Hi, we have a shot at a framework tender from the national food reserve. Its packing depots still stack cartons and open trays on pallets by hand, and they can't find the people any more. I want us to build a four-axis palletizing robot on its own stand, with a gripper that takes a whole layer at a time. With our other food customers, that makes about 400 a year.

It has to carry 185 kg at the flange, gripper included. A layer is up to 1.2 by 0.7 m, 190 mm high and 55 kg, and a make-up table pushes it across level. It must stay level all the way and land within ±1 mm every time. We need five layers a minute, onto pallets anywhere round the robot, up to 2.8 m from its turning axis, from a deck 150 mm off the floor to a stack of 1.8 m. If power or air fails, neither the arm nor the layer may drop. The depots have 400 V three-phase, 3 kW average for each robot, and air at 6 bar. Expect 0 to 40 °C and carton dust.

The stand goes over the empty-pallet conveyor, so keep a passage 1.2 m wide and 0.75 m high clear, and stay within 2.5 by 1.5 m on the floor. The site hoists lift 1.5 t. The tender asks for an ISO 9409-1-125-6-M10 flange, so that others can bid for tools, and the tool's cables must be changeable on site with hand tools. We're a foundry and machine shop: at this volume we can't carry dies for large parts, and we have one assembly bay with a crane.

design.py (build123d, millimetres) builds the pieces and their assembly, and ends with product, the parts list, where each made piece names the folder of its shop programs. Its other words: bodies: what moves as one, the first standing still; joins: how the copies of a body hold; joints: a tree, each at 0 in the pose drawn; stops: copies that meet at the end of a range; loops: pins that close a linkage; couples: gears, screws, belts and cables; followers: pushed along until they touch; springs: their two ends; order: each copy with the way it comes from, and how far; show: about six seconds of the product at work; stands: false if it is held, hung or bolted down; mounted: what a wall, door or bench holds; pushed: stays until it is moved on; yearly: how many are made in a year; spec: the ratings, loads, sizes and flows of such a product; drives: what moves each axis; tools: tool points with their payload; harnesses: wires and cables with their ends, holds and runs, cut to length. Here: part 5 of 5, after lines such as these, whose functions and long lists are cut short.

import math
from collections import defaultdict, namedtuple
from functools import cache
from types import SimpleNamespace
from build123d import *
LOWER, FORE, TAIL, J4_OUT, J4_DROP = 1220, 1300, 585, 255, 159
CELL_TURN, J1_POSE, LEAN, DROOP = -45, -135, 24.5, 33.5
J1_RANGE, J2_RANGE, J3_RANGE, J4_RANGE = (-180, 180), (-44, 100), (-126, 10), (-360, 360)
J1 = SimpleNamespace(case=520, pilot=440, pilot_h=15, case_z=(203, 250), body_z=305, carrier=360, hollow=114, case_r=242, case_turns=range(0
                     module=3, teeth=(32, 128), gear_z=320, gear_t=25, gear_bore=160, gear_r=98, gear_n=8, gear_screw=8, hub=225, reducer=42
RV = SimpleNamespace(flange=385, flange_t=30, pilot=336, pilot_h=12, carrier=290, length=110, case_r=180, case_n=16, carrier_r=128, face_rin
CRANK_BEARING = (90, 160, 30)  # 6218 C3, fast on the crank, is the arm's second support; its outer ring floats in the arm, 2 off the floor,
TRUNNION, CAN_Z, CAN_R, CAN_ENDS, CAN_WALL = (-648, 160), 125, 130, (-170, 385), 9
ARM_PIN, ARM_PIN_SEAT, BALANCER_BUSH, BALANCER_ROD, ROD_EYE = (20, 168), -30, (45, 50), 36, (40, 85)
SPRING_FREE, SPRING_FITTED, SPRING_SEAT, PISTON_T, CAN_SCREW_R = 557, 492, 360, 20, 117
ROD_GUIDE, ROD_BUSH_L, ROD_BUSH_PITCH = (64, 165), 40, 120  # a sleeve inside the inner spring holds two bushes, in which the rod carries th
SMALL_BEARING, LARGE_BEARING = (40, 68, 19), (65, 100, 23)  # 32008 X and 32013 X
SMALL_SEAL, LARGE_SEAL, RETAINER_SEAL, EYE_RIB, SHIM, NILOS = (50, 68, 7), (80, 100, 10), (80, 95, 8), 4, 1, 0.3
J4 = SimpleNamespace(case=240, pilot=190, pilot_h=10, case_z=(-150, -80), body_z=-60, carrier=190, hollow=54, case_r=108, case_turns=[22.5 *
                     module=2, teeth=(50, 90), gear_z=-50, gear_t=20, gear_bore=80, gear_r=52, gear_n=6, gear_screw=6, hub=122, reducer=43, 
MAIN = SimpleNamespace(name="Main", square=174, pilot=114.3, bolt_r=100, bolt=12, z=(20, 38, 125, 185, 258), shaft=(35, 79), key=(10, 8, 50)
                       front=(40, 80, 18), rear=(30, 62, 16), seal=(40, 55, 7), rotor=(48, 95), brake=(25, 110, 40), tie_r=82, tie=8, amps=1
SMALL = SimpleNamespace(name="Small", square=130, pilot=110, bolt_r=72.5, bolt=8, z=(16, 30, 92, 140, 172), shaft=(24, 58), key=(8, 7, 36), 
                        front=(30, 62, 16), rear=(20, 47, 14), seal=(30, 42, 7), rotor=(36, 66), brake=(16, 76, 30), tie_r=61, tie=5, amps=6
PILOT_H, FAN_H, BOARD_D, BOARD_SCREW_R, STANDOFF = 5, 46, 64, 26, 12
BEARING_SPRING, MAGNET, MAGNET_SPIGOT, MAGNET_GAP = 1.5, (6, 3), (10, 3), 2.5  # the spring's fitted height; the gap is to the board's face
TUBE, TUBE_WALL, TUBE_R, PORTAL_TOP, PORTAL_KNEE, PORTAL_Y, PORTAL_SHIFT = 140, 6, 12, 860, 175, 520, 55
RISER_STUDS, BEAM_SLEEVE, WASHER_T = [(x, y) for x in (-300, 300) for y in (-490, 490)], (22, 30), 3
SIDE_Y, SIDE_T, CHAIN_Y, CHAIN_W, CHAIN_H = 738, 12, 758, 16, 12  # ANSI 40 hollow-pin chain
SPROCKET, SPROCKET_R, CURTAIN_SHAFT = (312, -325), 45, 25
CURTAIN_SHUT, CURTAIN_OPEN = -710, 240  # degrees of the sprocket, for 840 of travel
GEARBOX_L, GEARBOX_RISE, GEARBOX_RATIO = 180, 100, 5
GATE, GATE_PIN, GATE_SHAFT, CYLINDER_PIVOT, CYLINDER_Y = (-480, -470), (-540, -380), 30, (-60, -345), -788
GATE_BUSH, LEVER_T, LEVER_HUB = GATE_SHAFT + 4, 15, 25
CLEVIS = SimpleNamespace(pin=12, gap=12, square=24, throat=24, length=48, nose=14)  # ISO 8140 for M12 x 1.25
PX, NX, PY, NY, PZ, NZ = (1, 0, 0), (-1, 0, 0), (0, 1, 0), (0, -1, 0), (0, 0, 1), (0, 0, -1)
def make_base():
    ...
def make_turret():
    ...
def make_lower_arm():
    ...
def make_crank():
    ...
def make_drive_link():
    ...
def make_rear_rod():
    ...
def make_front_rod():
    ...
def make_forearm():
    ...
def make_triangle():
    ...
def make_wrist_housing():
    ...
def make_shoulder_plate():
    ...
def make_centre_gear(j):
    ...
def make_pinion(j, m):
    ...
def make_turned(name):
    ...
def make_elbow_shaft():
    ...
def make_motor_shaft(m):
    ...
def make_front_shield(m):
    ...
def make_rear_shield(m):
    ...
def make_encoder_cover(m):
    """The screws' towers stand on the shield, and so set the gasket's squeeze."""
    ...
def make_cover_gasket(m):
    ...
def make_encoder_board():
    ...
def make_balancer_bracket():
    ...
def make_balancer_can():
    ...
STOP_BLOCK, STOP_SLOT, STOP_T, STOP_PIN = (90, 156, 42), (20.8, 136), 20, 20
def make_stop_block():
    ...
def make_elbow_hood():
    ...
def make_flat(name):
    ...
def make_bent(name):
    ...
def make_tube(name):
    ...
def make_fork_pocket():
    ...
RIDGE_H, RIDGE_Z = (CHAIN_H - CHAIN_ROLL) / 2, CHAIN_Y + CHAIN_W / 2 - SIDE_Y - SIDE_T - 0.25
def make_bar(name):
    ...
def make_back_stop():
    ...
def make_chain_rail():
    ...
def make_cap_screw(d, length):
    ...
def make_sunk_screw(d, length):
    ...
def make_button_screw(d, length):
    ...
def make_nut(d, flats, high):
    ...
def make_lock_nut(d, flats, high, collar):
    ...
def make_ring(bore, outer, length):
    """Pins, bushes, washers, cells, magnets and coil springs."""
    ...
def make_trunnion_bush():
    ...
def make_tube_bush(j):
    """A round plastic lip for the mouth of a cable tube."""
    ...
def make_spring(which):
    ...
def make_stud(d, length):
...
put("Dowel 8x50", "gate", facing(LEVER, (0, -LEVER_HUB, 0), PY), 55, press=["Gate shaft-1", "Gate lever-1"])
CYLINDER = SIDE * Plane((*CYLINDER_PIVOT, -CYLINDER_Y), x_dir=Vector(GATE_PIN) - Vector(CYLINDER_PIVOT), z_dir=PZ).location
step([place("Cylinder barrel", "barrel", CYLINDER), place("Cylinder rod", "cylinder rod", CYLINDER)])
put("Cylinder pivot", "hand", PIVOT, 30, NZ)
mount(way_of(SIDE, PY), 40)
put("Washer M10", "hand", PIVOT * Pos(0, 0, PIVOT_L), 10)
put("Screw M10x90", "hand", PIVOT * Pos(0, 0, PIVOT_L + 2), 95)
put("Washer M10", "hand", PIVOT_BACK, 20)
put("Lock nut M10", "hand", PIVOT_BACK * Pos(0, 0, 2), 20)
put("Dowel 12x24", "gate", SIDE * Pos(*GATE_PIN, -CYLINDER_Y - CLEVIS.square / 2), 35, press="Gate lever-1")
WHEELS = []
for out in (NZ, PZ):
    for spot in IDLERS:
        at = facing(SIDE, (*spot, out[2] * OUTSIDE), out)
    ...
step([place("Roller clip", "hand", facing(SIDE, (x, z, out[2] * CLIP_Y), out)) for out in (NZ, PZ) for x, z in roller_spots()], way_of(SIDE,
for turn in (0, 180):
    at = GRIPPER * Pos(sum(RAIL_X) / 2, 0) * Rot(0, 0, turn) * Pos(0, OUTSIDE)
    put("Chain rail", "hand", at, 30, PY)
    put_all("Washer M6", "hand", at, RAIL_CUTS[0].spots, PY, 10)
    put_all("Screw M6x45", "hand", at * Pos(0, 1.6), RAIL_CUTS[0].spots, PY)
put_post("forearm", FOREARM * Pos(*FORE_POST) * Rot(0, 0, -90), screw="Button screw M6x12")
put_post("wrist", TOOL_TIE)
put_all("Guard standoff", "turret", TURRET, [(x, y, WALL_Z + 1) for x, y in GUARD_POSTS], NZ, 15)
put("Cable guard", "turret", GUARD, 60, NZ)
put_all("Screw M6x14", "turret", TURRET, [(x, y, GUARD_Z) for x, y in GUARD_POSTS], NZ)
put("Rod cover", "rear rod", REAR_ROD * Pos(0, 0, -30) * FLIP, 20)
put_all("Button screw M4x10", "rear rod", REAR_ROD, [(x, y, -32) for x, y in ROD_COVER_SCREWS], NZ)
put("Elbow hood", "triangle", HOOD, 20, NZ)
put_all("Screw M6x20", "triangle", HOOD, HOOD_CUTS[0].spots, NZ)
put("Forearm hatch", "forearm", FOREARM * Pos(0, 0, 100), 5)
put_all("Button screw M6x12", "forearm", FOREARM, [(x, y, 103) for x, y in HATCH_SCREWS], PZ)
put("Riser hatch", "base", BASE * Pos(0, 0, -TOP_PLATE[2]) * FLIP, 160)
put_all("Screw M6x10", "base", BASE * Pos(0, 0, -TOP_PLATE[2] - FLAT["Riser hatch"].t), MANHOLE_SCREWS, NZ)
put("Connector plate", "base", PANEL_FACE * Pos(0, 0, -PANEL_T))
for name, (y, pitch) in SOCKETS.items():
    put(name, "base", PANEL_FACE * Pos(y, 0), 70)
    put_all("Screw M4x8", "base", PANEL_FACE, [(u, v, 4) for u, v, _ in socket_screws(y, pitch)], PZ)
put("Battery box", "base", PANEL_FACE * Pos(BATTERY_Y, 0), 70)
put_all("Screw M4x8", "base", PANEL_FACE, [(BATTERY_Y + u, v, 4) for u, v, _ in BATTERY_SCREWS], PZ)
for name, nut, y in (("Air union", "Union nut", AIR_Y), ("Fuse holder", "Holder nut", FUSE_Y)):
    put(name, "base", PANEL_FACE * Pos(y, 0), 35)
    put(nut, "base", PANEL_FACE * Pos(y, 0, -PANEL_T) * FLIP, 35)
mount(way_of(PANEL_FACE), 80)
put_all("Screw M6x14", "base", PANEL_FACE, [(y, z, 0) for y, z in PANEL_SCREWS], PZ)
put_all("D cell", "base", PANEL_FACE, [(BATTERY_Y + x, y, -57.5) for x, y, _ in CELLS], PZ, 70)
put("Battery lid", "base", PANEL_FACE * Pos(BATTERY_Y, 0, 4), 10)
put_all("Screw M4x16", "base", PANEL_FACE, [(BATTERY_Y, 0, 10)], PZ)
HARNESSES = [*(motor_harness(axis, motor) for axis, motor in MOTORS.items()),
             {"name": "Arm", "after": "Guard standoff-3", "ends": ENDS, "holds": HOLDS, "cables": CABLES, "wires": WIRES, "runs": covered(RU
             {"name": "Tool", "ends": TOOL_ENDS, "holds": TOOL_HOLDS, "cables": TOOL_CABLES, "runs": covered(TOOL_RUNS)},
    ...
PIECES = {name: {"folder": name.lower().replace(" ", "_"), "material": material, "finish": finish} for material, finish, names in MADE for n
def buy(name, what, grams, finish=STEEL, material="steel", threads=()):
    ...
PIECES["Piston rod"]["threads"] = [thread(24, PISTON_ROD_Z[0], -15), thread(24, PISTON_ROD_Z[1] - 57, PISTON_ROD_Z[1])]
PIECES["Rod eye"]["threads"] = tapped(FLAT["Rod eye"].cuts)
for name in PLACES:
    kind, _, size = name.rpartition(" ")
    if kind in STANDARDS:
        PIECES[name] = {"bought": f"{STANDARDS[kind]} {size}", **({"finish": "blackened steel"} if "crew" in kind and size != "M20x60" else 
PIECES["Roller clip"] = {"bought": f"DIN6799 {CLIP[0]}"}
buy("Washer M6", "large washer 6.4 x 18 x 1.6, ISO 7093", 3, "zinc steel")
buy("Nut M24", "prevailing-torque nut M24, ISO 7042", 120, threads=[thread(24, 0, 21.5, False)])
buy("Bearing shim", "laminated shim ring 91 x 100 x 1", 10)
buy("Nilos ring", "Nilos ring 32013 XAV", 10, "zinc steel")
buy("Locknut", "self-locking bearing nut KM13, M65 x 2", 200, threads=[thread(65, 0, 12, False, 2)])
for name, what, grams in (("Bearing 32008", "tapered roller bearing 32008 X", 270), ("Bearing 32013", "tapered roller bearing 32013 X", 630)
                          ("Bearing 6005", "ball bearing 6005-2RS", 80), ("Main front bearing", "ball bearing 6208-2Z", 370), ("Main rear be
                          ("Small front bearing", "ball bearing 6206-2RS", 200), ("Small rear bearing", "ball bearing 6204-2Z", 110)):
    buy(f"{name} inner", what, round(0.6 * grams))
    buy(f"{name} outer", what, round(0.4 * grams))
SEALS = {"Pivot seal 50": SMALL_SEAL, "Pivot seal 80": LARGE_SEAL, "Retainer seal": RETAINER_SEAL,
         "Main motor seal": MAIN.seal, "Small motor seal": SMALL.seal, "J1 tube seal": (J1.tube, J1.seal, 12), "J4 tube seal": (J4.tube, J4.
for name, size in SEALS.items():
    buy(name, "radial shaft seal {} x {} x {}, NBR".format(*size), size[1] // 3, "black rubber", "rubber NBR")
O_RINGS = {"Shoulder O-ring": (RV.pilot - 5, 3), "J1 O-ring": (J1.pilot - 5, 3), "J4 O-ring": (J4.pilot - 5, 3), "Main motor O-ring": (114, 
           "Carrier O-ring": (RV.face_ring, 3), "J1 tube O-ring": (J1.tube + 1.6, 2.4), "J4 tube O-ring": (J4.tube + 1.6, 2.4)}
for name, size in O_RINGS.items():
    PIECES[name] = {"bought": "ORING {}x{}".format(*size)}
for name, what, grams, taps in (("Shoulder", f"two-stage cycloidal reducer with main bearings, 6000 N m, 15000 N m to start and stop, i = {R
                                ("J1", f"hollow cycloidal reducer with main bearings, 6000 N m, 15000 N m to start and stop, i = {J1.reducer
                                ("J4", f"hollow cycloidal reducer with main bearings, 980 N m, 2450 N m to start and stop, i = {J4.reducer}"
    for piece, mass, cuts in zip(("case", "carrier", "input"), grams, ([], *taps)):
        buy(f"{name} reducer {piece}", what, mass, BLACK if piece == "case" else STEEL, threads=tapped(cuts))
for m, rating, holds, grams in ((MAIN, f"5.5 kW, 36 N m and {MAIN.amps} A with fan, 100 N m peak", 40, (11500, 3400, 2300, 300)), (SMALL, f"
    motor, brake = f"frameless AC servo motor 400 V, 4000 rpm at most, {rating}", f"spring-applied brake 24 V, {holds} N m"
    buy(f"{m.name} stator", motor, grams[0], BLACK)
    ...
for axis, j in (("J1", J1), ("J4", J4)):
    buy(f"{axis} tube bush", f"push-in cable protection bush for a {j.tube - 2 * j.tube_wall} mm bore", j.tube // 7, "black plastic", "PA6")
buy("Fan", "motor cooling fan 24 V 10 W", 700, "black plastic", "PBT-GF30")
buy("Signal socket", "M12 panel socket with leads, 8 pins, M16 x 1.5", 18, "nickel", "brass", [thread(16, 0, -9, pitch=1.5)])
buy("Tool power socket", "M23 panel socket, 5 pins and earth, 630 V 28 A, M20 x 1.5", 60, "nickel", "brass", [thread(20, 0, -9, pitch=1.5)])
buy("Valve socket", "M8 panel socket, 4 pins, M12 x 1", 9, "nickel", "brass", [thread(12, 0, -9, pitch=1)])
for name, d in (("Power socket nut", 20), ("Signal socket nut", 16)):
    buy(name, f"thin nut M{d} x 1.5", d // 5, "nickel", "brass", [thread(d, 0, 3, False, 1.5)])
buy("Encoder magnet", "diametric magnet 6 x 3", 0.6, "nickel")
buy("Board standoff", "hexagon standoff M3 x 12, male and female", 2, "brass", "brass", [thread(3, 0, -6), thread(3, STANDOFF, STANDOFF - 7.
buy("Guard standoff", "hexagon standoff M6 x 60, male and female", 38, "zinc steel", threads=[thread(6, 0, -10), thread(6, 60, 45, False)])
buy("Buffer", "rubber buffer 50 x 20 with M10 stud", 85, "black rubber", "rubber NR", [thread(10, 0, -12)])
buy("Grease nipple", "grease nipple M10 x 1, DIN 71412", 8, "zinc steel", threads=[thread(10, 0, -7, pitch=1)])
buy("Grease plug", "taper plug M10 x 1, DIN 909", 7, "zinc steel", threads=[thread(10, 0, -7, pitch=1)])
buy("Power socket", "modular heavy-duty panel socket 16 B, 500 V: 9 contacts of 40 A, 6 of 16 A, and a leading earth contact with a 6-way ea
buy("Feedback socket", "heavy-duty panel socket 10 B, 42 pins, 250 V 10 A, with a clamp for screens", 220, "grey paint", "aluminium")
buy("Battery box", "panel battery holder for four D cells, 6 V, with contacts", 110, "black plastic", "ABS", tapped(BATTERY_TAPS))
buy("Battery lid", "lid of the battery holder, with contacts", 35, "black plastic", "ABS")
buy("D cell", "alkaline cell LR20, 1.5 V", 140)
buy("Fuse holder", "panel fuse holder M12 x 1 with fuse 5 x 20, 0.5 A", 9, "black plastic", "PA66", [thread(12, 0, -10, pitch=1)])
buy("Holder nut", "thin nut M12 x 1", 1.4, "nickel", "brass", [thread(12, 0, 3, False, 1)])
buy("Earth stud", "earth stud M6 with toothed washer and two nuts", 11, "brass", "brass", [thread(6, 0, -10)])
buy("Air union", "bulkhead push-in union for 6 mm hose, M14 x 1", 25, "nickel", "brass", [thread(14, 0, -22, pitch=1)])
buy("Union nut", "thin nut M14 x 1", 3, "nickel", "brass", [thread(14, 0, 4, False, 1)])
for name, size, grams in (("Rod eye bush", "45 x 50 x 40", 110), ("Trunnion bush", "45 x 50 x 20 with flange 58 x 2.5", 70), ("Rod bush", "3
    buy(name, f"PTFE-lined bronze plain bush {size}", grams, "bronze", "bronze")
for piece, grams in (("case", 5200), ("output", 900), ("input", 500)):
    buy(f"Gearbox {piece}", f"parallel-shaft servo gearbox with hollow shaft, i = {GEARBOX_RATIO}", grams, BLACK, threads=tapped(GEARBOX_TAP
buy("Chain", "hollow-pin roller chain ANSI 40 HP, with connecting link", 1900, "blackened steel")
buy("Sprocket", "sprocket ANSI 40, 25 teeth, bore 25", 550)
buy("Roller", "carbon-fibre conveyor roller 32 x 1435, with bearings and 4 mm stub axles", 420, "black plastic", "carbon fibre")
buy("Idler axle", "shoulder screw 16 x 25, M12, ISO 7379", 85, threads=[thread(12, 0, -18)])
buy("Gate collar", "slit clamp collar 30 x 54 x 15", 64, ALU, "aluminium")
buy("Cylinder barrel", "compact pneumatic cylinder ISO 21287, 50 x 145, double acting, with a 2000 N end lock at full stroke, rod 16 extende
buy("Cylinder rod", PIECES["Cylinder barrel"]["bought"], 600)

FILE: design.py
buy("Valve box", "solenoid valve 5/2 with throttled exhausts, 24 V 2 W, and a pressure switch, in an IP65 box", 900, "light grey plastic", "PC")


# ======================================================================== joints
def hinge(name, on, moves, frame, at=(0, 0, 0), way=PZ, **more):
    return {"name": name, "type": "hinge", "on": on, "moves": moves, "at": point(frame, *at), "axis": way_of(frame, way), **more}


def from_pose(limits, pose):
    return [limit - pose for limit in limits]


# The controller keeps the angle between the two arms within 22 to 166 degrees, so J2 and J3 each reach their ends with the other set as in "after".
# It also keeps the gripper clear of the riser. Links and chains have no guards: the robot works inside a fence with interlocked gates.
# It holds every turn with a layer to 0.5 g in all, at most 76 degrees a second at 2.8 m, and every move in the lowest, furthest corner to 0.5 g.
JOINTS = [hinge("J1", "base", "turret", BASE, (0, 0, J1.case_z[0]), range=from_pose(J1_RANGE, J1_POSE), after={"J3": DROOP}),
          hinge("J2", "turret", "lower arm", TURRET, way=NZ, range=from_pose(J2_RANGE, LEAN), after={"J3": DROOP - 24, "J4": J1_POSE}),
          hinge("J3", "turret", "crank", TURRET, range=from_pose(J3_RANGE, -DROOP), after={"J2": 62 - LEAN}),
          hinge("elbow", "lower arm", "forearm", FOREARM), hinge("link foot", "crank", "drive link", LINK), hinge("triangle pivot", "forearm", "triangle", TRIANGLE, (0, 0, -245)),
          hinge("rear rod foot", "turret", "rear rod", REAR_ROD), hinge("wrist pivot", "forearm", "wrist", WRIST), hinge("front rod head", "triangle", "front rod", FRONT_ROD),
          hinge("J4", "wrist", "hand", HAND, (0, 0, J4.case_z[1]), range=list(J4_RANGE)),
          hinge("J1 gear", "turret", "J1 gear", BASE, (0, 0, J1.gear_z)), hinge("J4 gear", "wrist", "J4 gear", HAND, (0, 0, J4.gear_z)),
          hinge("trunnion", "turret", "can", CAN, way=PX), hinge("balancer stroke", "can", "piston", CAN, (0, 0, CAN_ENDS[1])) | {"type": "slide"},
          hinge("J1 stop", "base", "stop lever", STOP, range=[0, 90], holds_by="load"),
          hinge("curtain", "hand", "curtain", DRIVE, range=[CURTAIN_SHUT, CURTAIN_OPEN]),
          *(hinge(f"{axis} rotor", {"J4": "wrist", "curtain": "hand"}.get(axis, "turret"), f"{axis} rotor", motor.at) for axis, motor in MOTORS.items()),
          *(hinge(wheel.lower(), "hand", wheel.lower(), at, (0, 0, RIDGE_Z)) for wheel, at in WHEELS),
          hinge("gate hinge", "hand", "gate", GATE_AT), hinge("cylinder pivot", "hand", "barrel", CYLINDER),
          hinge("gate", "barrel", "cylinder rod", CYLINDER, (PISTON_X + 10, 0, 0), NX, range=[0, CYLINDER_STROKE]) | {"type": "slide"}]
LOOPS = [{"between": pair, "at": point(frame, x, 0, 0), "axis": way_of(frame)} for pair, frame, x in (
    (["drive link", "forearm"], LINK, LOWER), (["rear rod", "triangle"], REAR_ROD, LOWER), (["front rod", "wrist"], FRONT_ROD, FORE), (["piston", "lower arm"], EYE, 0),
    (["cylinder rod", "gate"], CYLINDER, CYLINDER_SPAN))]
COUPLES = [*({"follows": f"{axis} gear", "drive": axis, "ratio": -j.reducer, "between": [f"{axis} reducer input-1", f"{axis} reducer carrier-1"], "unit": True} for axis, j in (("J1", J1), ("J4", J4))),
           *({"follows": f"{axis} rotor", "drive": f"{axis} gear", "ratio": -j.teeth[1] / j.teeth[0], "between": [f"{axis} pinion-1", f"{axis} centre gear-1"]} for axis, j in (("J1", J1), ("J4", J4))),
           *({"follows": f"{axis} rotor", "drive": axis, "ratio": RV.ratio, "between": [f"Shoulder reducer input-{k}", f"Shoulder reducer case-{k}"], "unit": True} for k, axis in enumerate(SHOULDERS, 1)),
           {"follows": "curtain rotor", "drive": "curtain", "ratio": -GEARBOX_RATIO, "between": ["Gearbox input-1", "Gearbox output-1"], "unit": True},
           *({"follows": wheel.lower(), "drive": "curtain", "between": [wheel, f"Sprocket-{k // 5 + 1}"], "belt": f"Chain-{k // 5 + 1}", "crossed": k % 5 in (2, 3)} for k, (wheel, _) in enumerate(WHEELS))]
# Rated torque is the motors' thermal limit, held to 1450 rpm (small motor: 1900); top speed is reached only in the middle of a move, at part torque.
MOTOR_RPM, EFFICIENCY, TORQUES = 4000, 0.85, {"Main": (36, 100), "Small": (9, 30)}
RATIOS = {"J1": J1.reducer * J1.teeth[1] / J1.teeth[0], "J2": RV.ratio, "J3": RV.ratio, "J4": J4.reducer * J4.teeth[1] / J4.teeth[0], "curtain": GEARBOX_RATIO}
DRIVES = [{"joint": axis, "by": [motor.stator, motor.rotor], "rated": round(TORQUES[motor.size.name][0] * RATIOS[axis] * EFFICIENCY),
           "peak": round(TORQUES[motor.size.name][1] * RATIOS[axis] * EFFICIENCY), "speed": round(6 * MOTOR_RPM / RATIOS[axis]), "brake": True} for axis, motor in MOTORS.items()]
ROBOT_KG, RISER_KG, GRIPPER_KG = 1330, 560, 120  # the last two are estimates

if __name__ == "__main__":
    assembly = Compound(children=[
        *[at * piece for piece in [make_flat("Foot plate")] for at in PLACES["Foot plate"]],  # Foot plate
        *[at * piece for piece in [make_tube("Portal leg")] for at in PLACES["Portal leg"]],  # Portal leg
        *[at * piece for piece in [make_tube("Portal knee")] for at in PLACES["Portal knee"]],  # Portal knee
        *[at * piece for piece in [make_tube("Portal beam")] for at in PLACES["Portal beam"]],  # Portal beam
        *[at * piece for piece in [make_tube("Cross member")] for at in PLACES["Cross member"]],  # Cross member
        *[at * piece for piece in [make_ring(*BEAM_SLEEVE, TUBE)] for at in PLACES["Beam sleeve"]],  # Beam sleeve
        *[at * piece for piece in [make_flat("Top plate")] for at in PLACES["Top plate"]],  # Top plate
        *[at * piece for piece in [make_stud(20, 220)] for at in PLACES["Stud M20x220"]],  # Stud M20x220
        *[at * piece for piece in [make_ring(21, 37, WASHER_T)] for at in PLACES["Washer M20"]],  # Washer M20
        *[at * piece for piece in [make_nut(20, 30, 18)] for at in PLACES["Nut M20"]],  # Nut M20
        *[at * piece for piece in [make_hollow_case(J1)] for at in PLACES["J1 reducer case"]],  # J1 reducer case
        *[at * piece for piece in [make_hollow_carrier(J1)] for at in PLACES["J1 reducer carrier"]],  # J1 reducer carrier
        *[at * piece for piece in [make_hollow_input(J1)] for at in PLACES["J1 reducer input"]],  # J1 reducer input
        *[at * piece for piece in [make_seal(SEALS["J1 tube seal"])] for at in PLACES["J1 tube seal"]],  # J1 tube seal
        *[at * piece for piece in [make_o_ring(*O_RINGS["J1 O-ring"])] for at in PLACES["J1 O-ring"]],  # J1 O-ring
        *[at * piece for piece in [make_centre_gear(J1)] for at in PLACES["J1 centre gear"]],  # J1 centre gear
        *[at * piece for piece in [make_cap_screw(8, 40)] for at in PLACES["Screw M8x40"]],  # Screw M8x40
        *[at * piece for piece in [make_turret()] for at in PLACES["Turret"]],  # Turret
        *[at * piece for piece in [make_cap_screw(12, 55)] for at in PLACES["Screw M12x55"]],  # Screw M12x55
        *[at * piece for piece in [make_base()] for at in PLACES["Base"]],  # Base
        *[at * piece for piece in [make_cap_screw(16, 50)] for at in PLACES["Screw M16x50"]],  # Screw M16x50
        *[at * piece for piece in [make_o_ring(*O_RINGS["J1 tube O-ring"])] for at in PLACES["J1 tube O-ring"]],  # J1 tube O-ring
        *[at * piece for piece in [make_turned("J1 cable tube")] for at in PLACES["J1 cable tube"]],  # J1 cable tube
        *[at * piece for piece in [make_tube_bush(J1)] for at in PLACES["J1 tube bush"]],  # J1 tube bush
        *[at * piece for piece in [make_button_screw(6, 12)] for at in PLACES["Button screw M6x12"]],  # Button screw M6x12
        *[at * piece for piece in [make_earth_stud()] for at in PLACES["Earth stud"]],  # Earth stud
        *[at * piece for piece in [make_bent("Cable post")] for at in PLACES["Cable post"]],  # Cable post
        *[at * piece for piece in [make_cap_screw(6, 14)] for at in PLACES["Screw M6x14"]],  # Screw M6x14
        *[at * piece for piece in [make_cap_screw(20, 60)] for at in PLACES["Screw M20x60"]],  # Screw M20x60
        *[at * piece for piece in [make_stop_block()] for at in PLACES["Stop block"]],  # Stop block
        *[at * piece for piece in [make_flat("Stop lever")] for at in PLACES["Stop lever"]],  # Stop lever
        *[at * piece for piece in [make_ring(0, STOP_PIN, STOP_BLOCK[0])] for at in PLACES["Dowel 20x90"]],  # Dowel 20x90
        *[at * piece for piece in [make_cap_screw(12, 50)] for at in PLACES["Screw M12x50"]],  # Screw M12x50
        *[at * piece for piece in [make_grease_fitting(True)] for at in PLACES["Grease nipple"]],  # Grease nipple
        *[at * piece for piece in [make_grease_fitting(False)] for at in PLACES["Grease plug"]],  # Grease plug
        *[at * piece for piece in [make_motor_shaft(MAIN)] for at in PLACES["Main motor shaft"]],  # Main motor shaft
        *[at * piece for piece in [make_rotor(MAIN)] for at in PLACES["Main rotor"]],  # Main rotor
        *[at * piece for piece in [make_front_shield(MAIN)] for at in PLACES["Main front shield"]],  # Main front shield
        *[at * piece for piece in [make_bearing_ring(MAIN.front, True)] for at in PLACES["Main front bearing inner"]],  # Main front bearing inner
        *[at * piece for piece in [make_bearing_ring(MAIN.front, False)] for at in PLACES["Main front bearing outer"]],  # Main front bearing outer
        *[at * piece for piece in [make_rear_shield(MAIN)] for at in PLACES["Main rear shield"]],  # Main rear shield
        *[at * piece for piece in [make_bearing_ring(MAIN.rear, True)] for at in PLACES["Main rear bearing inner"]],  # Main rear bearing inner
        *[at * piece for piece in [make_bearing_ring(MAIN.rear, False)] for at in PLACES["Main rear bearing outer"]],  # Main rear bearing outer

        *[at * piece for piece in [make_seal(SEALS["Main motor seal"])] for at in PLACES["Main motor seal"]],  # Main motor seal
        *[at * piece for piece in [make_stator(MAIN)] for at in PLACES["Main stator"]],  # Main stator
        *[at * piece for piece in [make_wave_washer(MAIN)] for at in PLACES["Main wave washer"]],  # Main wave washer
        *[at * piece for piece in [make_cap_screw(8, 160)] for at in PLACES["Screw M8x160"]],  # Screw M8x160
        *[at * piece for piece in [make_brake_body(MAIN)] for at in PLACES["Main brake"]],  # Main brake
        *[at * piece for piece in [make_brake_disc(MAIN)] for at in PLACES["Main brake disc"]],  # Main brake disc
        *[at * piece for piece in [make_cap_screw(4, 40)] for at in PLACES["Screw M4x40"]],  # Screw M4x40
        *[at * piece for piece in [make_round_socket(16, 19, 12, 16)] for at in PLACES["Signal socket"]],  # Signal socket
        *[at * piece for piece in [make_turned("Magnet holder")] for at in PLACES["Magnet holder"]],  # Magnet holder
        *[at * piece for piece in [make_ring(0, *MAGNET)] for at in PLACES["Encoder magnet"]],  # Encoder magnet
        *[at * piece for piece in [make_standoff(3, 5.5, STANDOFF, 6)] for at in PLACES["Board standoff"]],  # Board standoff
        *[at * piece for piece in [make_encoder_board()] for at in PLACES["Encoder board"]],  # Encoder board
        *[at * piece for piece in [make_cap_screw(3, 6)] for at in PLACES["Screw M3x6"]],  # Screw M3x6
        *[at * piece for piece in [make_encoder_cover(MAIN)] for at in PLACES["Main encoder cover"]],  # Main encoder cover
        *[at * piece for piece in [make_cover_gasket(MAIN)] for at in PLACES["Main cover gasket"]],  # Main cover gasket
        *[at * piece for piece in [make_fan()] for at in PLACES["Fan"]],  # Fan
        *[at * piece for piece in [make_cap_screw(5, 90)] for at in PLACES["Screw M5x90"]],  # Screw M5x90
        *[at * piece for piece in [make_key(MAIN)] for at in PLACES["Main key"]],  # Main key
        *[at * piece for piece in [make_o_ring(*O_RINGS["Main motor O-ring"])] for at in PLACES["Main motor O-ring"]],  # Main motor O-ring
        *[at * piece for piece in [make_pinion(J1, MAIN)] for at in PLACES["J1 pinion"]],  # J1 pinion
        *[at * piece for piece in [make_turned("Pinion washer")] for at in PLACES["Pinion washer"]],  # Pinion washer
        *[at * piece for piece in [make_sunk_screw(8, 25)] for at in PLACES["Sunk screw M8x25"]],  # Sunk screw M8x25
        *[at * piece for piece in [make_bent("Cable mast")] for at in PLACES["Cable mast"]],  # Cable mast
        *[at * piece for piece in [make_cap_screw(6, 10)] for at in PLACES["Screw M6x10"]],  # Screw M6x10
        *[at * piece for piece in [make_buffer()] for at in PLACES["Buffer"]],  # Buffer
        *[at * piece for piece in [make_fork_pocket()] for at in PLACES["Fork pocket"]],  # Fork pocket
        *[at * piece for piece in [make_flat("Pocket plate")] for at in PLACES["Pocket plate"]],  # Pocket plate
        *[at * piece for piece in [make_cap_screw(16, 35)] for at in PLACES["Screw M16x35"]],  # Screw M16x35
        *[at * piece for piece in [make_flat("Rod eye")] for at in PLACES["Rod eye"]],  # Rod eye
        *[at * piece for piece in [make_ring(*BALANCER_BUSH, ROD_EYE[0])] for at in PLACES["Rod eye bush"]],  # Rod eye bush
        *[at * piece for piece in [make_drive_link()] for at in PLACES["Drive link"]],  # Drive link
        *[at * piece for piece in [make_bearing_ring(SMALL_BEARING, True, 0.2)] for at in PLACES["Bearing 32008 inner"]],  # Bearing 32008 inner
        *[at * piece for piece in [make_bearing_ring(SMALL_BEARING, False, 0.2)] for at in PLACES["Bearing 32008 outer"]],  # Bearing 32008 outer
        *[at * piece for piece in [make_turned("Cone spacer")] for at in PLACES["Cone spacer"]],  # Cone spacer
        *[at * piece for piece in [make_seal(SEALS["Pivot seal 50"])] for at in PLACES["Pivot seal 50"]],  # Pivot seal 50
        *[at * piece for piece in [make_lower_arm()] for at in PLACES["Lower arm"]],  # Lower arm
        *[at * piece for piece in [make_turned("Balancer pin")] for at in PLACES["Balancer pin"]],  # Balancer pin
        *[at * piece for piece in [make_flat("Hub lid")] for at in PLACES["Hub lid"]],  # Hub lid
        *[at * piece for piece in [make_bearing_ring(CRANK_BEARING, True)] for at in PLACES["Crank bearing inner"]],  # Crank bearing inner
        *[at * piece for piece in [make_bearing_ring(CRANK_BEARING, False)] for at in PLACES["Crank bearing outer"]],  # Crank bearing outer
        *[at * piece for piece in [make_crank()] for at in PLACES["Crank"]],  # Crank
        *[at * piece for piece in [make_turned("Link pin")] for at in PLACES["Link pin"]],  # Link pin
        *[at * piece for piece in [make_turned("Link bush")] for at in PLACES["Link bush"]],  # Link bush
        *[at * piece for piece in [make_sunk_screw(10, 35)] for at in PLACES["Sunk screw M10x35"]],  # Sunk screw M10x35
        *[at * piece for piece in [make_shoulder_case()] for at in PLACES["Shoulder reducer case"]],  # Shoulder reducer case
        *[at * piece for piece in [make_shoulder_carrier()] for at in PLACES["Shoulder reducer carrier"]],  # Shoulder reducer carrier
        *[at * piece for piece in [make_o_ring(*O_RINGS["Shoulder O-ring"])] for at in PLACES["Shoulder O-ring"]],  # Shoulder O-ring
        *[at * piece for piece in [make_o_ring(*O_RINGS["Carrier O-ring"])] for at in PLACES["Carrier O-ring"]],  # Carrier O-ring
        *[at * piece for piece in [make_shoulder_plate()] for at in PLACES["Shoulder plate"]],  # Shoulder plate
        *[at * piece for piece in [make_cap_screw(16, 55)] for at in PLACES["Screw M16x55"]],  # Screw M16x55
        *[at * piece for piece in [make_cap_screw(16, 40)] for at in PLACES["Screw M16x40"]],  # Screw M16x40
        *[at * piece for piece in [make_shoulder_input()] for at in PLACES["Shoulder reducer input"]],  # Shoulder reducer input
        *[at * piece for piece in [make_cap_screw(8, 25)] for at in PLACES["Screw M8x25"]],  # Screw M8x25
        *[at * piece for piece in [make_cap_screw(12, 40)] for at in PLACES["Screw M12x40"]],  # Screw M12x40
        *[at * piece for piece in [make_balancer_can()] for at in PLACES["Balancer can"]],  # Balancer can
        *[at * piece for piece in [make_ring(BALANCER_ROD, BALANCER_ROD + 4, ROD_BUSH_L)] for at in PLACES["Rod bush"]],  # Rod bush
        *[at * piece for piece in [make_trunnion_bush()] for at in PLACES["Trunnion bush"]],  # Trunnion bush
        *[at * piece for piece in [make_spring("outer")] for at in PLACES["Outer spring"]],  # Outer spring
        *[at * piece for piece in [make_spring("inner")] for at in PLACES["Inner spring"]],  # Inner spring
        *[at * piece for piece in [make_turned("Piston rod")] for at in PLACES["Piston rod"]],  # Piston rod
        *[at * piece for piece in [make_turned("Piston")] for at in PLACES["Piston"]],  # Piston
        *[at * piece for piece in [make_nut(24, 36, 21.5)] for at in PLACES["Nut M24"]],  # Nut M24
        *[at * piece for piece in [make_turned("Balancer lid")] for at in PLACES["Balancer lid"]],  # Balancer lid
        *[at * piece for piece in [make_sunk_screw(10, 30)] for at in PLACES["Sunk screw M10x30"]],  # Sunk screw M10x30
        *[at * piece for piece in [make_nut(24, 36, 12)] for at in PLACES["Thin nut M24"]],  # Thin nut M24
        *[at * piece for piece in [make_balancer_bracket()] for at in PLACES["Balancer bracket"]],  # Balancer bracket
        *[at * piece for piece in [make_turned("Trunnion pin")] for at in PLACES["Trunnion pin"]],  # Trunnion pin
        *[at * piece for piece in [make_sunk_screw(6, 20)] for at in PLACES["Sunk screw M6x20"]],  # Sunk screw M6x20
        *[at * piece for piece in [make_turned("Rod cap")] for at in PLACES["Rod cap"]],  # Rod cap
        *[at * piece for piece in [make_forearm()] for at in PLACES["Forearm"]],  # Forearm
        *[at * piece for piece in [make_ring(0, 5, 16)] for at in PLACES["Dowel 5x16"]],  # Dowel 5x16
        *[at * piece for piece in [make_cap_screw(8, 10)] for at in PLACES["Screw M8x10"]],  # Screw M8x10
        *[at * piece for piece in [make_elbow_shaft()] for at in PLACES["Elbow shaft"]],  # Elbow shaft
        *[at * piece for piece in [make_turned("Elbow spacer")] for at in PLACES["Elbow spacer"]],  # Elbow spacer
        *[at * piece for piece in [make_seal(SEALS["Pivot seal 80"])] for at in PLACES["Pivot seal 80"]],  # Pivot seal 80
        *[at * piece for piece in [make_bearing_ring(LARGE_BEARING, True, 0.2)] for at in PLACES["Bearing 32013 inner"]],  # Bearing 32013 inner
        *[at * piece for piece in [make_bearing_ring(LARGE_BEARING, False, 0.2)] for at in PLACES["Bearing 32013 outer"]],  # Bearing 32013 outer
        *[at * piece for piece in [make_ring(91, 99.8, SHIM)] for at in PLACES["Bearing shim"]],  # Bearing shim
        *[at * piece for piece in [make_turned("Elbow cap")] for at in PLACES["Elbow cap"]],  # Elbow cap
        *[at * piece for piece in [make_turned("Elbow retainer")] for at in PLACES["Elbow retainer"]],  # Elbow retainer
        *[at * piece for piece in [make_seal(SEALS["Retainer seal"])] for at in PLACES["Retainer seal"]],  # Retainer seal
        *[at * piece for piece in [make_wrist_housing()] for at in PLACES["Wrist housing"]],  # Wrist housing
        *[at * piece for piece in [make_turned("Wrist shaft")] for at in PLACES["Wrist shaft"]],  # Wrist shaft
        *[at * piece for piece in [make_turned("Wrist spacer")] for at in PLACES["Wrist spacer"]],  # Wrist spacer
        *[at * piece for piece in [make_turned("Wrist cap")] for at in PLACES["Wrist cap"]],  # Wrist cap
        *[at * piece for piece in [make_hollow_case(J4)] for at in PLACES["J4 reducer case"]],  # J4 reducer case
        *[at * piece for piece in [make_hollow_carrier(J4)] for at in PLACES["J4 reducer carrier"]],  # J4 reducer carrier
        *[at * piece for piece in [make_hollow_input(J4)] for at in PLACES["J4 reducer input"]],  # J4 reducer input
        *[at * piece for piece in [make_seal(SEALS["J4 tube seal"])] for at in PLACES["J4 tube seal"]],  # J4 tube seal
        *[at * piece for piece in [make_o_ring(*O_RINGS["J4 O-ring"])] for at in PLACES["J4 O-ring"]],  # J4 O-ring
        *[at * piece for piece in [make_centre_gear(J4)] for at in PLACES["J4 centre gear"]],  # J4 centre gear
        *[at * piece for piece in [make_cap_screw(6, 30)] for at in PLACES["Screw M6x30"]],  # Screw M6x30
        *[at * piece for piece in [make_cap_screw(8, 65)] for at in PLACES["Screw M8x65"]],  # Screw M8x65
        *[at * piece for piece in [make_o_ring(*O_RINGS["J4 tube O-ring"])] for at in PLACES["J4 tube O-ring"]],  # J4 tube O-ring
        *[at * piece for piece in [make_turned("J4 cable tube")] for at in PLACES["J4 cable tube"]],  # J4 cable tube
        *[at * piece for piece in [make_tube_bush(J4)] for at in PLACES["J4 tube bush"]],  # J4 tube bush
        *[at * piece for piece in [make_button_screw(4, 10)] for at in PLACES["Button screw M4x10"]],  # Button screw M4x10
        *[at * piece for piece in [make_motor_shaft(SMALL)] for at in PLACES["Small motor shaft"]],  # Small motor shaft
        *[at * piece for piece in [make_rotor(SMALL)] for at in PLACES["Small rotor"]],  # Small rotor
        *[at * piece for piece in [make_front_shield(SMALL)] for at in PLACES["Small front shield"]],  # Small front shield
        *[at * piece for piece in [make_bearing_ring(SMALL.front, True)] for at in PLACES["Small front bearing inner"]],  # Small front bearing inner
        *[at * piece for piece in [make_bearing_ring(SMALL.front, False)] for at in PLACES["Small front bearing outer"]],  # Small front bearing outer
        *[at * piece for piece in [make_rear_shield(SMALL)] for at in PLACES["Small rear shield"]],  # Small rear shield
        *[at * piece for piece in [make_bearing_ring(SMALL.rear, True)] for at in PLACES["Small rear bearing inner"]],  # Small rear bearing inner
        *[at * piece for piece in [make_bearing_ring(SMALL.rear, False)] for at in PLACES["Small rear bearing outer"]],  # Small rear bearing outer
        *[at * piece for piece in [make_seal(SEALS["Small motor seal"])] for at in PLACES["Small motor seal"]],  # Small motor seal
        *[at * piece for piece in [make_stator(SMALL)] for at in PLACES["Small stator"]],  # Small stator
        *[at * piece for piece in [make_wave_washer(SMALL)] for at in PLACES["Small wave washer"]],  # Small wave washer
        *[at * piece for piece in [make_cap_screw(5, 120)] for at in PLACES["Screw M5x120"]],  # Screw M5x120
        *[at * piece for piece in [make_brake_body(SMALL)] for at in PLACES["Small brake"]],  # Small brake
        *[at * piece for piece in [make_brake_disc(SMALL)] for at in PLACES["Small brake disc"]],  # Small brake disc
        *[at * piece for piece in [make_cap_screw(4, 30)] for at in PLACES["Screw M4x30"]],  # Screw M4x30
        *[at * piece for piece in [make_encoder_cover(SMALL)] for at in PLACES["Small encoder cover"]],  # Small encoder cover
        *[at * piece for piece in [make_cover_gasket(SMALL)] for at in PLACES["Small cover gasket"]],  # Small cover gasket
        *[at * piece for piece in [make_cap_screw(5, 40)] for at in PLACES["Screw M5x40"]],  # Screw M5x40
        *[at * piece for piece in [make_key(SMALL)] for at in PLACES["Small key"]],  # Small key
        *[at * piece for piece in [make_o_ring(*O_RINGS["Small motor O-ring"])] for at in PLACES["Small motor O-ring"]],  # Small motor O-ring
        *[at * piece for piece in [make_pinion(J4, SMALL)] for at in PLACES["J4 pinion"]],  # J4 pinion
        *[at * piece for piece in [make_cap_screw(8, 30)] for at in PLACES["Screw M8x30"]],  # Screw M8x30
        *[at * piece for piece in [make_turned("Tool flange")] for at in PLACES["Tool flange"]],  # Tool flange
        *[at * piece for piece in [make_bent("Tool panel")] for at in PLACES["Tool panel"]],  # Tool panel
        *[at * piece for piece in [make_round_socket(20, 26, 23, 22)] for at in PLACES["Tool power socket"]],  # Tool power socket
        *[at * piece for piece in [make_round_socket(12, 14, 8, 12)] for at in PLACES["Valve socket"]],  # Valve socket
        *[at * piece for piece in [make_nut(20, 24, 3)] for at in PLACES["Power socket nut"]],  # Power socket nut
        *[at * piece for piece in [make_nut(16, 19, 3)] for at in PLACES["Signal socket nut"]],  # Signal socket nut
        *[at * piece for piece in [make_turned("Flange rim")] for at in PLACES["Flange rim"]],  # Flange rim
        *[at * piece for piece in [make_turned("Rod pin")] for at in PLACES["Rod pin"]],  # Rod pin
        *[at * piece for piece in [make_front_rod()] for at in PLACES["Front rod"]],  # Front rod
        *[at * piece for piece in [make_turned("End washer")] for at in PLACES["End washer"]],  # End washer
        *[at * piece for piece in [make_turned("Triangle spacer")] for at in PLACES["Triangle spacer"]],  # Triangle spacer
        *[at * piece for piece in [make_triangle()] for at in PLACES["Triangle"]],  # Triangle
        *[at * piece for piece in [make_ring(65.1, 98, NILOS)] for at in PLACES["Nilos ring"]],  # Nilos ring
        *[at * piece for piece in [make_locknut()] for at in PLACES["Locknut"]],  # Locknut
        *[at * piece for piece in [make_turned("Front pin")] for at in PLACES["Front pin"]],  # Front pin
        *[at * piece for piece in [make_rear_rod()] for at in PLACES["Rear rod"]],  # Rear rod
        *[at * piece for piece in [make_ring(0, 10, 30)] for at in PLACES["Dowel 10x30"]],  # Dowel 10x30
        *[at * piece for piece in [make_flat("Head plate")] for at in PLACES["Head plate"]],  # Head plate
        *[at * piece for piece in [make_cap_screw(10, 35)] for at in PLACES["Screw M10x35"]],  # Screw M10x35
        *[at * piece for piece in [make_flat("Hanger")] for at in PLACES["Hanger"]],  # Hanger
        *[at * piece for piece in [make_bent("Beam top")] for at in PLACES["Beam top"]],  # Beam top
        *[at * piece for piece in [make_flat("Beam side")] for at in PLACES["Beam side"]],  # Beam side
        *[at * piece for piece in [make_flat("Beam end")] for at in PLACES["Beam end"]],  # Beam end
        *[at * piece for piece in [make_cap_screw(8, 50)] for at in PLACES["Screw M8x50"]],  # Screw M8x50
        *[at * piece for piece in [make_flat("Backing bar")] for at in PLACES["Backing bar"]],  # Backing bar
        *[at * piece for piece in [make_lock_nut(8, 13, 6.8, 2.4)] for at in PLACES["Lock nut M8"]],  # Lock nut M8
        *[at * piece for piece in [make_valve_box()] for at in PLACES["Valve box"]],  # Valve box
        *[at * piece for piece in [make_cap_screw(6, 16)] for at in PLACES["Screw M6x16"]],  # Screw M6x16
        *[at * piece for piece in [make_lock_nut(6, 10, 5.2, 1.8)] for at in PLACES["Lock nut M6"]],  # Lock nut M6
        *[at * piece for piece in [make_flat("Side plate")] for at in PLACES["Side plate"]],  # Side plate
        *[at * piece for piece in [make_button_screw(8, 25)] for at in PLACES["Button screw M8x25"]],  # Button screw M8x25
        *[at * piece for piece in [make_bearing_ring((CURTAIN_SHAFT, 47, 12), True)] for at in PLACES["Bearing 6005 inner"]],  # Bearing 6005 inner
        *[at * piece for piece in [make_bearing_ring((CURTAIN_SHAFT, 47, 12), False)] for at in PLACES["Bearing 6005 outer"]],  # Bearing 6005 outer
        *[at * piece for piece in [make_ring(GATE_SHAFT + 0.06, GATE_BUSH, SIDE_T)] for at in PLACES["Gate bush"]],  # Gate bush
        *[at * piece for piece in [make_gearbox_case()] for at in PLACES["Gearbox case"]],  # Gearbox case
        *[at * piece for piece in [make_gearbox_output()] for at in PLACES["Gearbox output"]],  # Gearbox output
        *[at * piece for piece in [make_gearbox_input()] for at in PLACES["Gearbox input"]],  # Gearbox input
        *[at * piece for piece in [make_bar("Curtain shaft")] for at in PLACES["Curtain shaft"]],  # Curtain shaft
        *[at * piece for piece in [make_ring(0, 6, 40)] for at in PLACES["Dowel 6x40"]],  # Dowel 6x40
        *[at * piece for piece in [make_bar("Gate shaft")] for at in PLACES["Gate shaft"]],  # Gate shaft
        *[at * piece for piece in [make_flat("Gate flap")] for at in PLACES["Gate flap"]],  # Gate flap
        *[at * piece for piece in [make_ring(GATE_SHAFT, 54, 15)] for at in PLACES["Gate collar"]],  # Gate collar
        *[at * piece for piece in [make_back_stop()] for at in PLACES["Back stop"]],  # Back stop
        *[at * piece for piece in [make_button_screw(8, 30)] for at in PLACES["Button screw M8x30"]],  # Button screw M8x30
        *[at * piece for piece in [make_flat("Gate lever")] for at in PLACES["Gate lever"]],  # Gate lever
        *[at * piece for piece in [make_ring(0, 8, 50)] for at in PLACES["Dowel 8x50"]],  # Dowel 8x50
        *[at * piece for piece in [make_cylinder_barrel()] for at in PLACES["Cylinder barrel"]],  # Cylinder barrel
        *[at * piece for piece in [make_cylinder_rod()] for at in PLACES["Cylinder rod"]],  # Cylinder rod
        *[at * piece for piece in [make_turned("Cylinder pivot")] for at in PLACES["Cylinder pivot"]],  # Cylinder pivot
        *[at * piece for piece in [make_cap_screw(10, 90)] for at in PLACES["Screw M10x90"]],  # Screw M10x90
        *[at * piece for piece in [make_ring(0, CLEVIS.pin, CLEVIS.square)] for at in PLACES["Dowel 12x24"]],  # Dowel 12x24
        *[at * piece for piece in [make_turned("Idler")] for at in PLACES["Idler"]],  # Idler
        *[at * piece for piece in [make_shoulder_screw(25)] for at in PLACES["Idler axle"]],  # Idler axle

        *[at * piece for piece in [make_nut(12, 18, 6)] for at in PLACES["Thin nut M12"]],  # Thin nut M12
        *[at * piece for piece in [make_turned("Tension sleeve")] for at in PLACES["Tension sleeve"]],  # Tension sleeve
        *[at * piece for piece in [make_turned("Tension idler")] for at in PLACES["Tension idler"]],  # Tension idler
        *[at * piece for piece in [make_ring(10.5, 20, 2)] for at in PLACES["Washer M10"]],  # Washer M10
        *[at * piece for piece in [make_cap_screw(10, 55)] for at in PLACES["Screw M10x55"]],  # Screw M10x55
        *[at * piece for piece in [make_lock_nut(10, 16, 8.4, 3)] for at in PLACES["Lock nut M10"]],  # Lock nut M10
        *[at * piece for piece in [make_sprocket()] for at in PLACES["Sprocket"]],  # Sprocket
        *[at * piece for piece in [make_chain()] for at in PLACES["Chain"]],  # Chain
        *[at * piece for piece in [make_roller()] for at in PLACES["Roller"]],  # Roller
        *[at * piece for piece in [make_clip()] for at in PLACES["Roller clip"]],  # Roller clip
        *[at * piece for piece in [make_chain_rail()] for at in PLACES["Chain rail"]],  # Chain rail
        *[at * piece for piece in [make_ring(6.4, 18, 1.6)] for at in PLACES["Washer M6"]],  # Washer M6
        *[at * piece for piece in [make_cap_screw(6, 45)] for at in PLACES["Screw M6x45"]],  # Screw M6x45
        *[at * piece for piece in [make_standoff(6, 10, 60, 10)] for at in PLACES["Guard standoff"]],  # Guard standoff
        *[at * piece for piece in [make_bent("Cable guard")] for at in PLACES["Cable guard"]],  # Cable guard
        *[at * piece for piece in [make_bent("Rod cover")] for at in PLACES["Rod cover"]],  # Rod cover
        *[at * piece for piece in [make_elbow_hood()] for at in PLACES["Elbow hood"]],  # Elbow hood
        *[at * piece for piece in [make_cap_screw(6, 20)] for at in PLACES["Screw M6x20"]],  # Screw M6x20
        *[at * piece for piece in [make_flat("Forearm hatch")] for at in PLACES["Forearm hatch"]],  # Forearm hatch
        *[at * piece for piece in [make_flat("Riser hatch")] for at in PLACES["Riser hatch"]],  # Riser hatch
        *[at * piece for piece in [make_flat("Connector plate")] for at in PLACES["Connector plate"]],  # Connector plate
        *[at * piece for piece in [make_panel_socket("Power socket")] for at in PLACES["Power socket"]],  # Power socket
        *[at * piece for piece in [make_cap_screw(4, 8)] for at in PLACES["Screw M4x8"]],  # Screw M4x8
        *[at * piece for piece in [make_panel_socket("Feedback socket")] for at in PLACES["Feedback socket"]],  # Feedback socket
        *[at * piece for piece in [make_battery_box()] for at in PLACES["Battery box"]],  # Battery box
        *[at * piece for piece in [make_air_union()] for at in PLACES["Air union"]],  # Air union
        *[at * piece for piece in [make_nut(14, 17, 4)] for at in PLACES["Union nut"]],  # Union nut
        *[at * piece for piece in [make_fuse_holder()] for at in PLACES["Fuse holder"]],  # Fuse holder
        *[at * piece for piece in [make_nut(12, 14, 3)] for at in PLACES["Holder nut"]],  # Holder nut
        *[at * piece for piece in [make_ring(0, 34.2, 61.5)] for at in PLACES["D cell"]],  # D cell
        *[at * piece for piece in [make_battery_lid()] for at in PLACES["Battery lid"]],  # Battery lid
        *[at * piece for piece in [make_cap_screw(4, 16)] for at in PLACES["Screw M4x16"]],  # Screw M4x16
    ])

product = {
    "name": "Four-axis palletizing robot, 185 kg, on a riser, with layer gripper",
    "yearly": 400,
    "pieces": PIECES,
    "bodies": dict(BODIES),
    "joins": JOINS,
    "joints": JOINTS,
    "loops": LOOPS,
    "couples": COUPLES,
    "followers": [{"joint": "J1 stop", "between": ["Stop lever-1", "Turret-1"], "pushed": True}],
    "stops": [*({"joint": "gate", "at": at, "between": ["Cylinder rod-1", "Cylinder barrel-1"]} for at in (0, CYLINDER_STROKE)),
              *({"joint": "J1 stop", "at": at, "between": ["Stop lever-1", "Base-1"]} for at in (0, 90))],
    "springs": [{"copy": f"{name}-1", "from": ["piston", point(PISTON, 0, 0, seat)], "to": ["can", point(PISTON, 0, 0, SPRING_FITTED - seat)]} for name, seat in (("Outer spring", 0), ("Inner spring", 10))],
    "drives": [*DRIVES, {"joint": "gate", "by": ["Cylinder barrel-1", "Cylinder rod-1"], "rated": 990, "peak": 1170, "speed": 300}],
    "tools": [{"on": "Tool flange-1", "at": point(GRIPPER), "payload_kg": 185}],  # gripper and layer together
    "harnesses": HARNESSES,
    "order": ORDER,
    "show": [{"move": {"J2": 12, "J3": -14, "curtain": CURTAIN_SHUT, "gate": CYLINDER_STROKE}, "seconds": 1},
             {"move": {"gate": 0}, "seconds": 0.5},
             {"move": {"J2": -20, "J3": 30}, "seconds": 1},
             {"move": {"J1": 135, "J4": -90}, "seconds": 3},
             {"move": {"J2": 32, "J3": 4}, "seconds": 1.2},
             {"move": {"curtain": CURTAIN_OPEN}, "seconds": 0.8},
             {"move": {"J2": -10, "J3": 30}, "seconds": 0.8},
             {"move": {"J1": 0, "J4": 0, "J2": 0, "J3": 0, "curtain": 0}, "seconds": 1.5}],
    "stands": False,
    "mounted": [f"Foot plate-{k}" for k in range(1, 5)],  # each on four M20 anchors, which belong to the floor
    "spec": {"grams": 1000 * (ROBOT_KG + RISER_KG + GRIPPER_KG), "volts": 400, "watts": 3000, "mates": [["Tool flange-1", "PCD 125"]]},
}
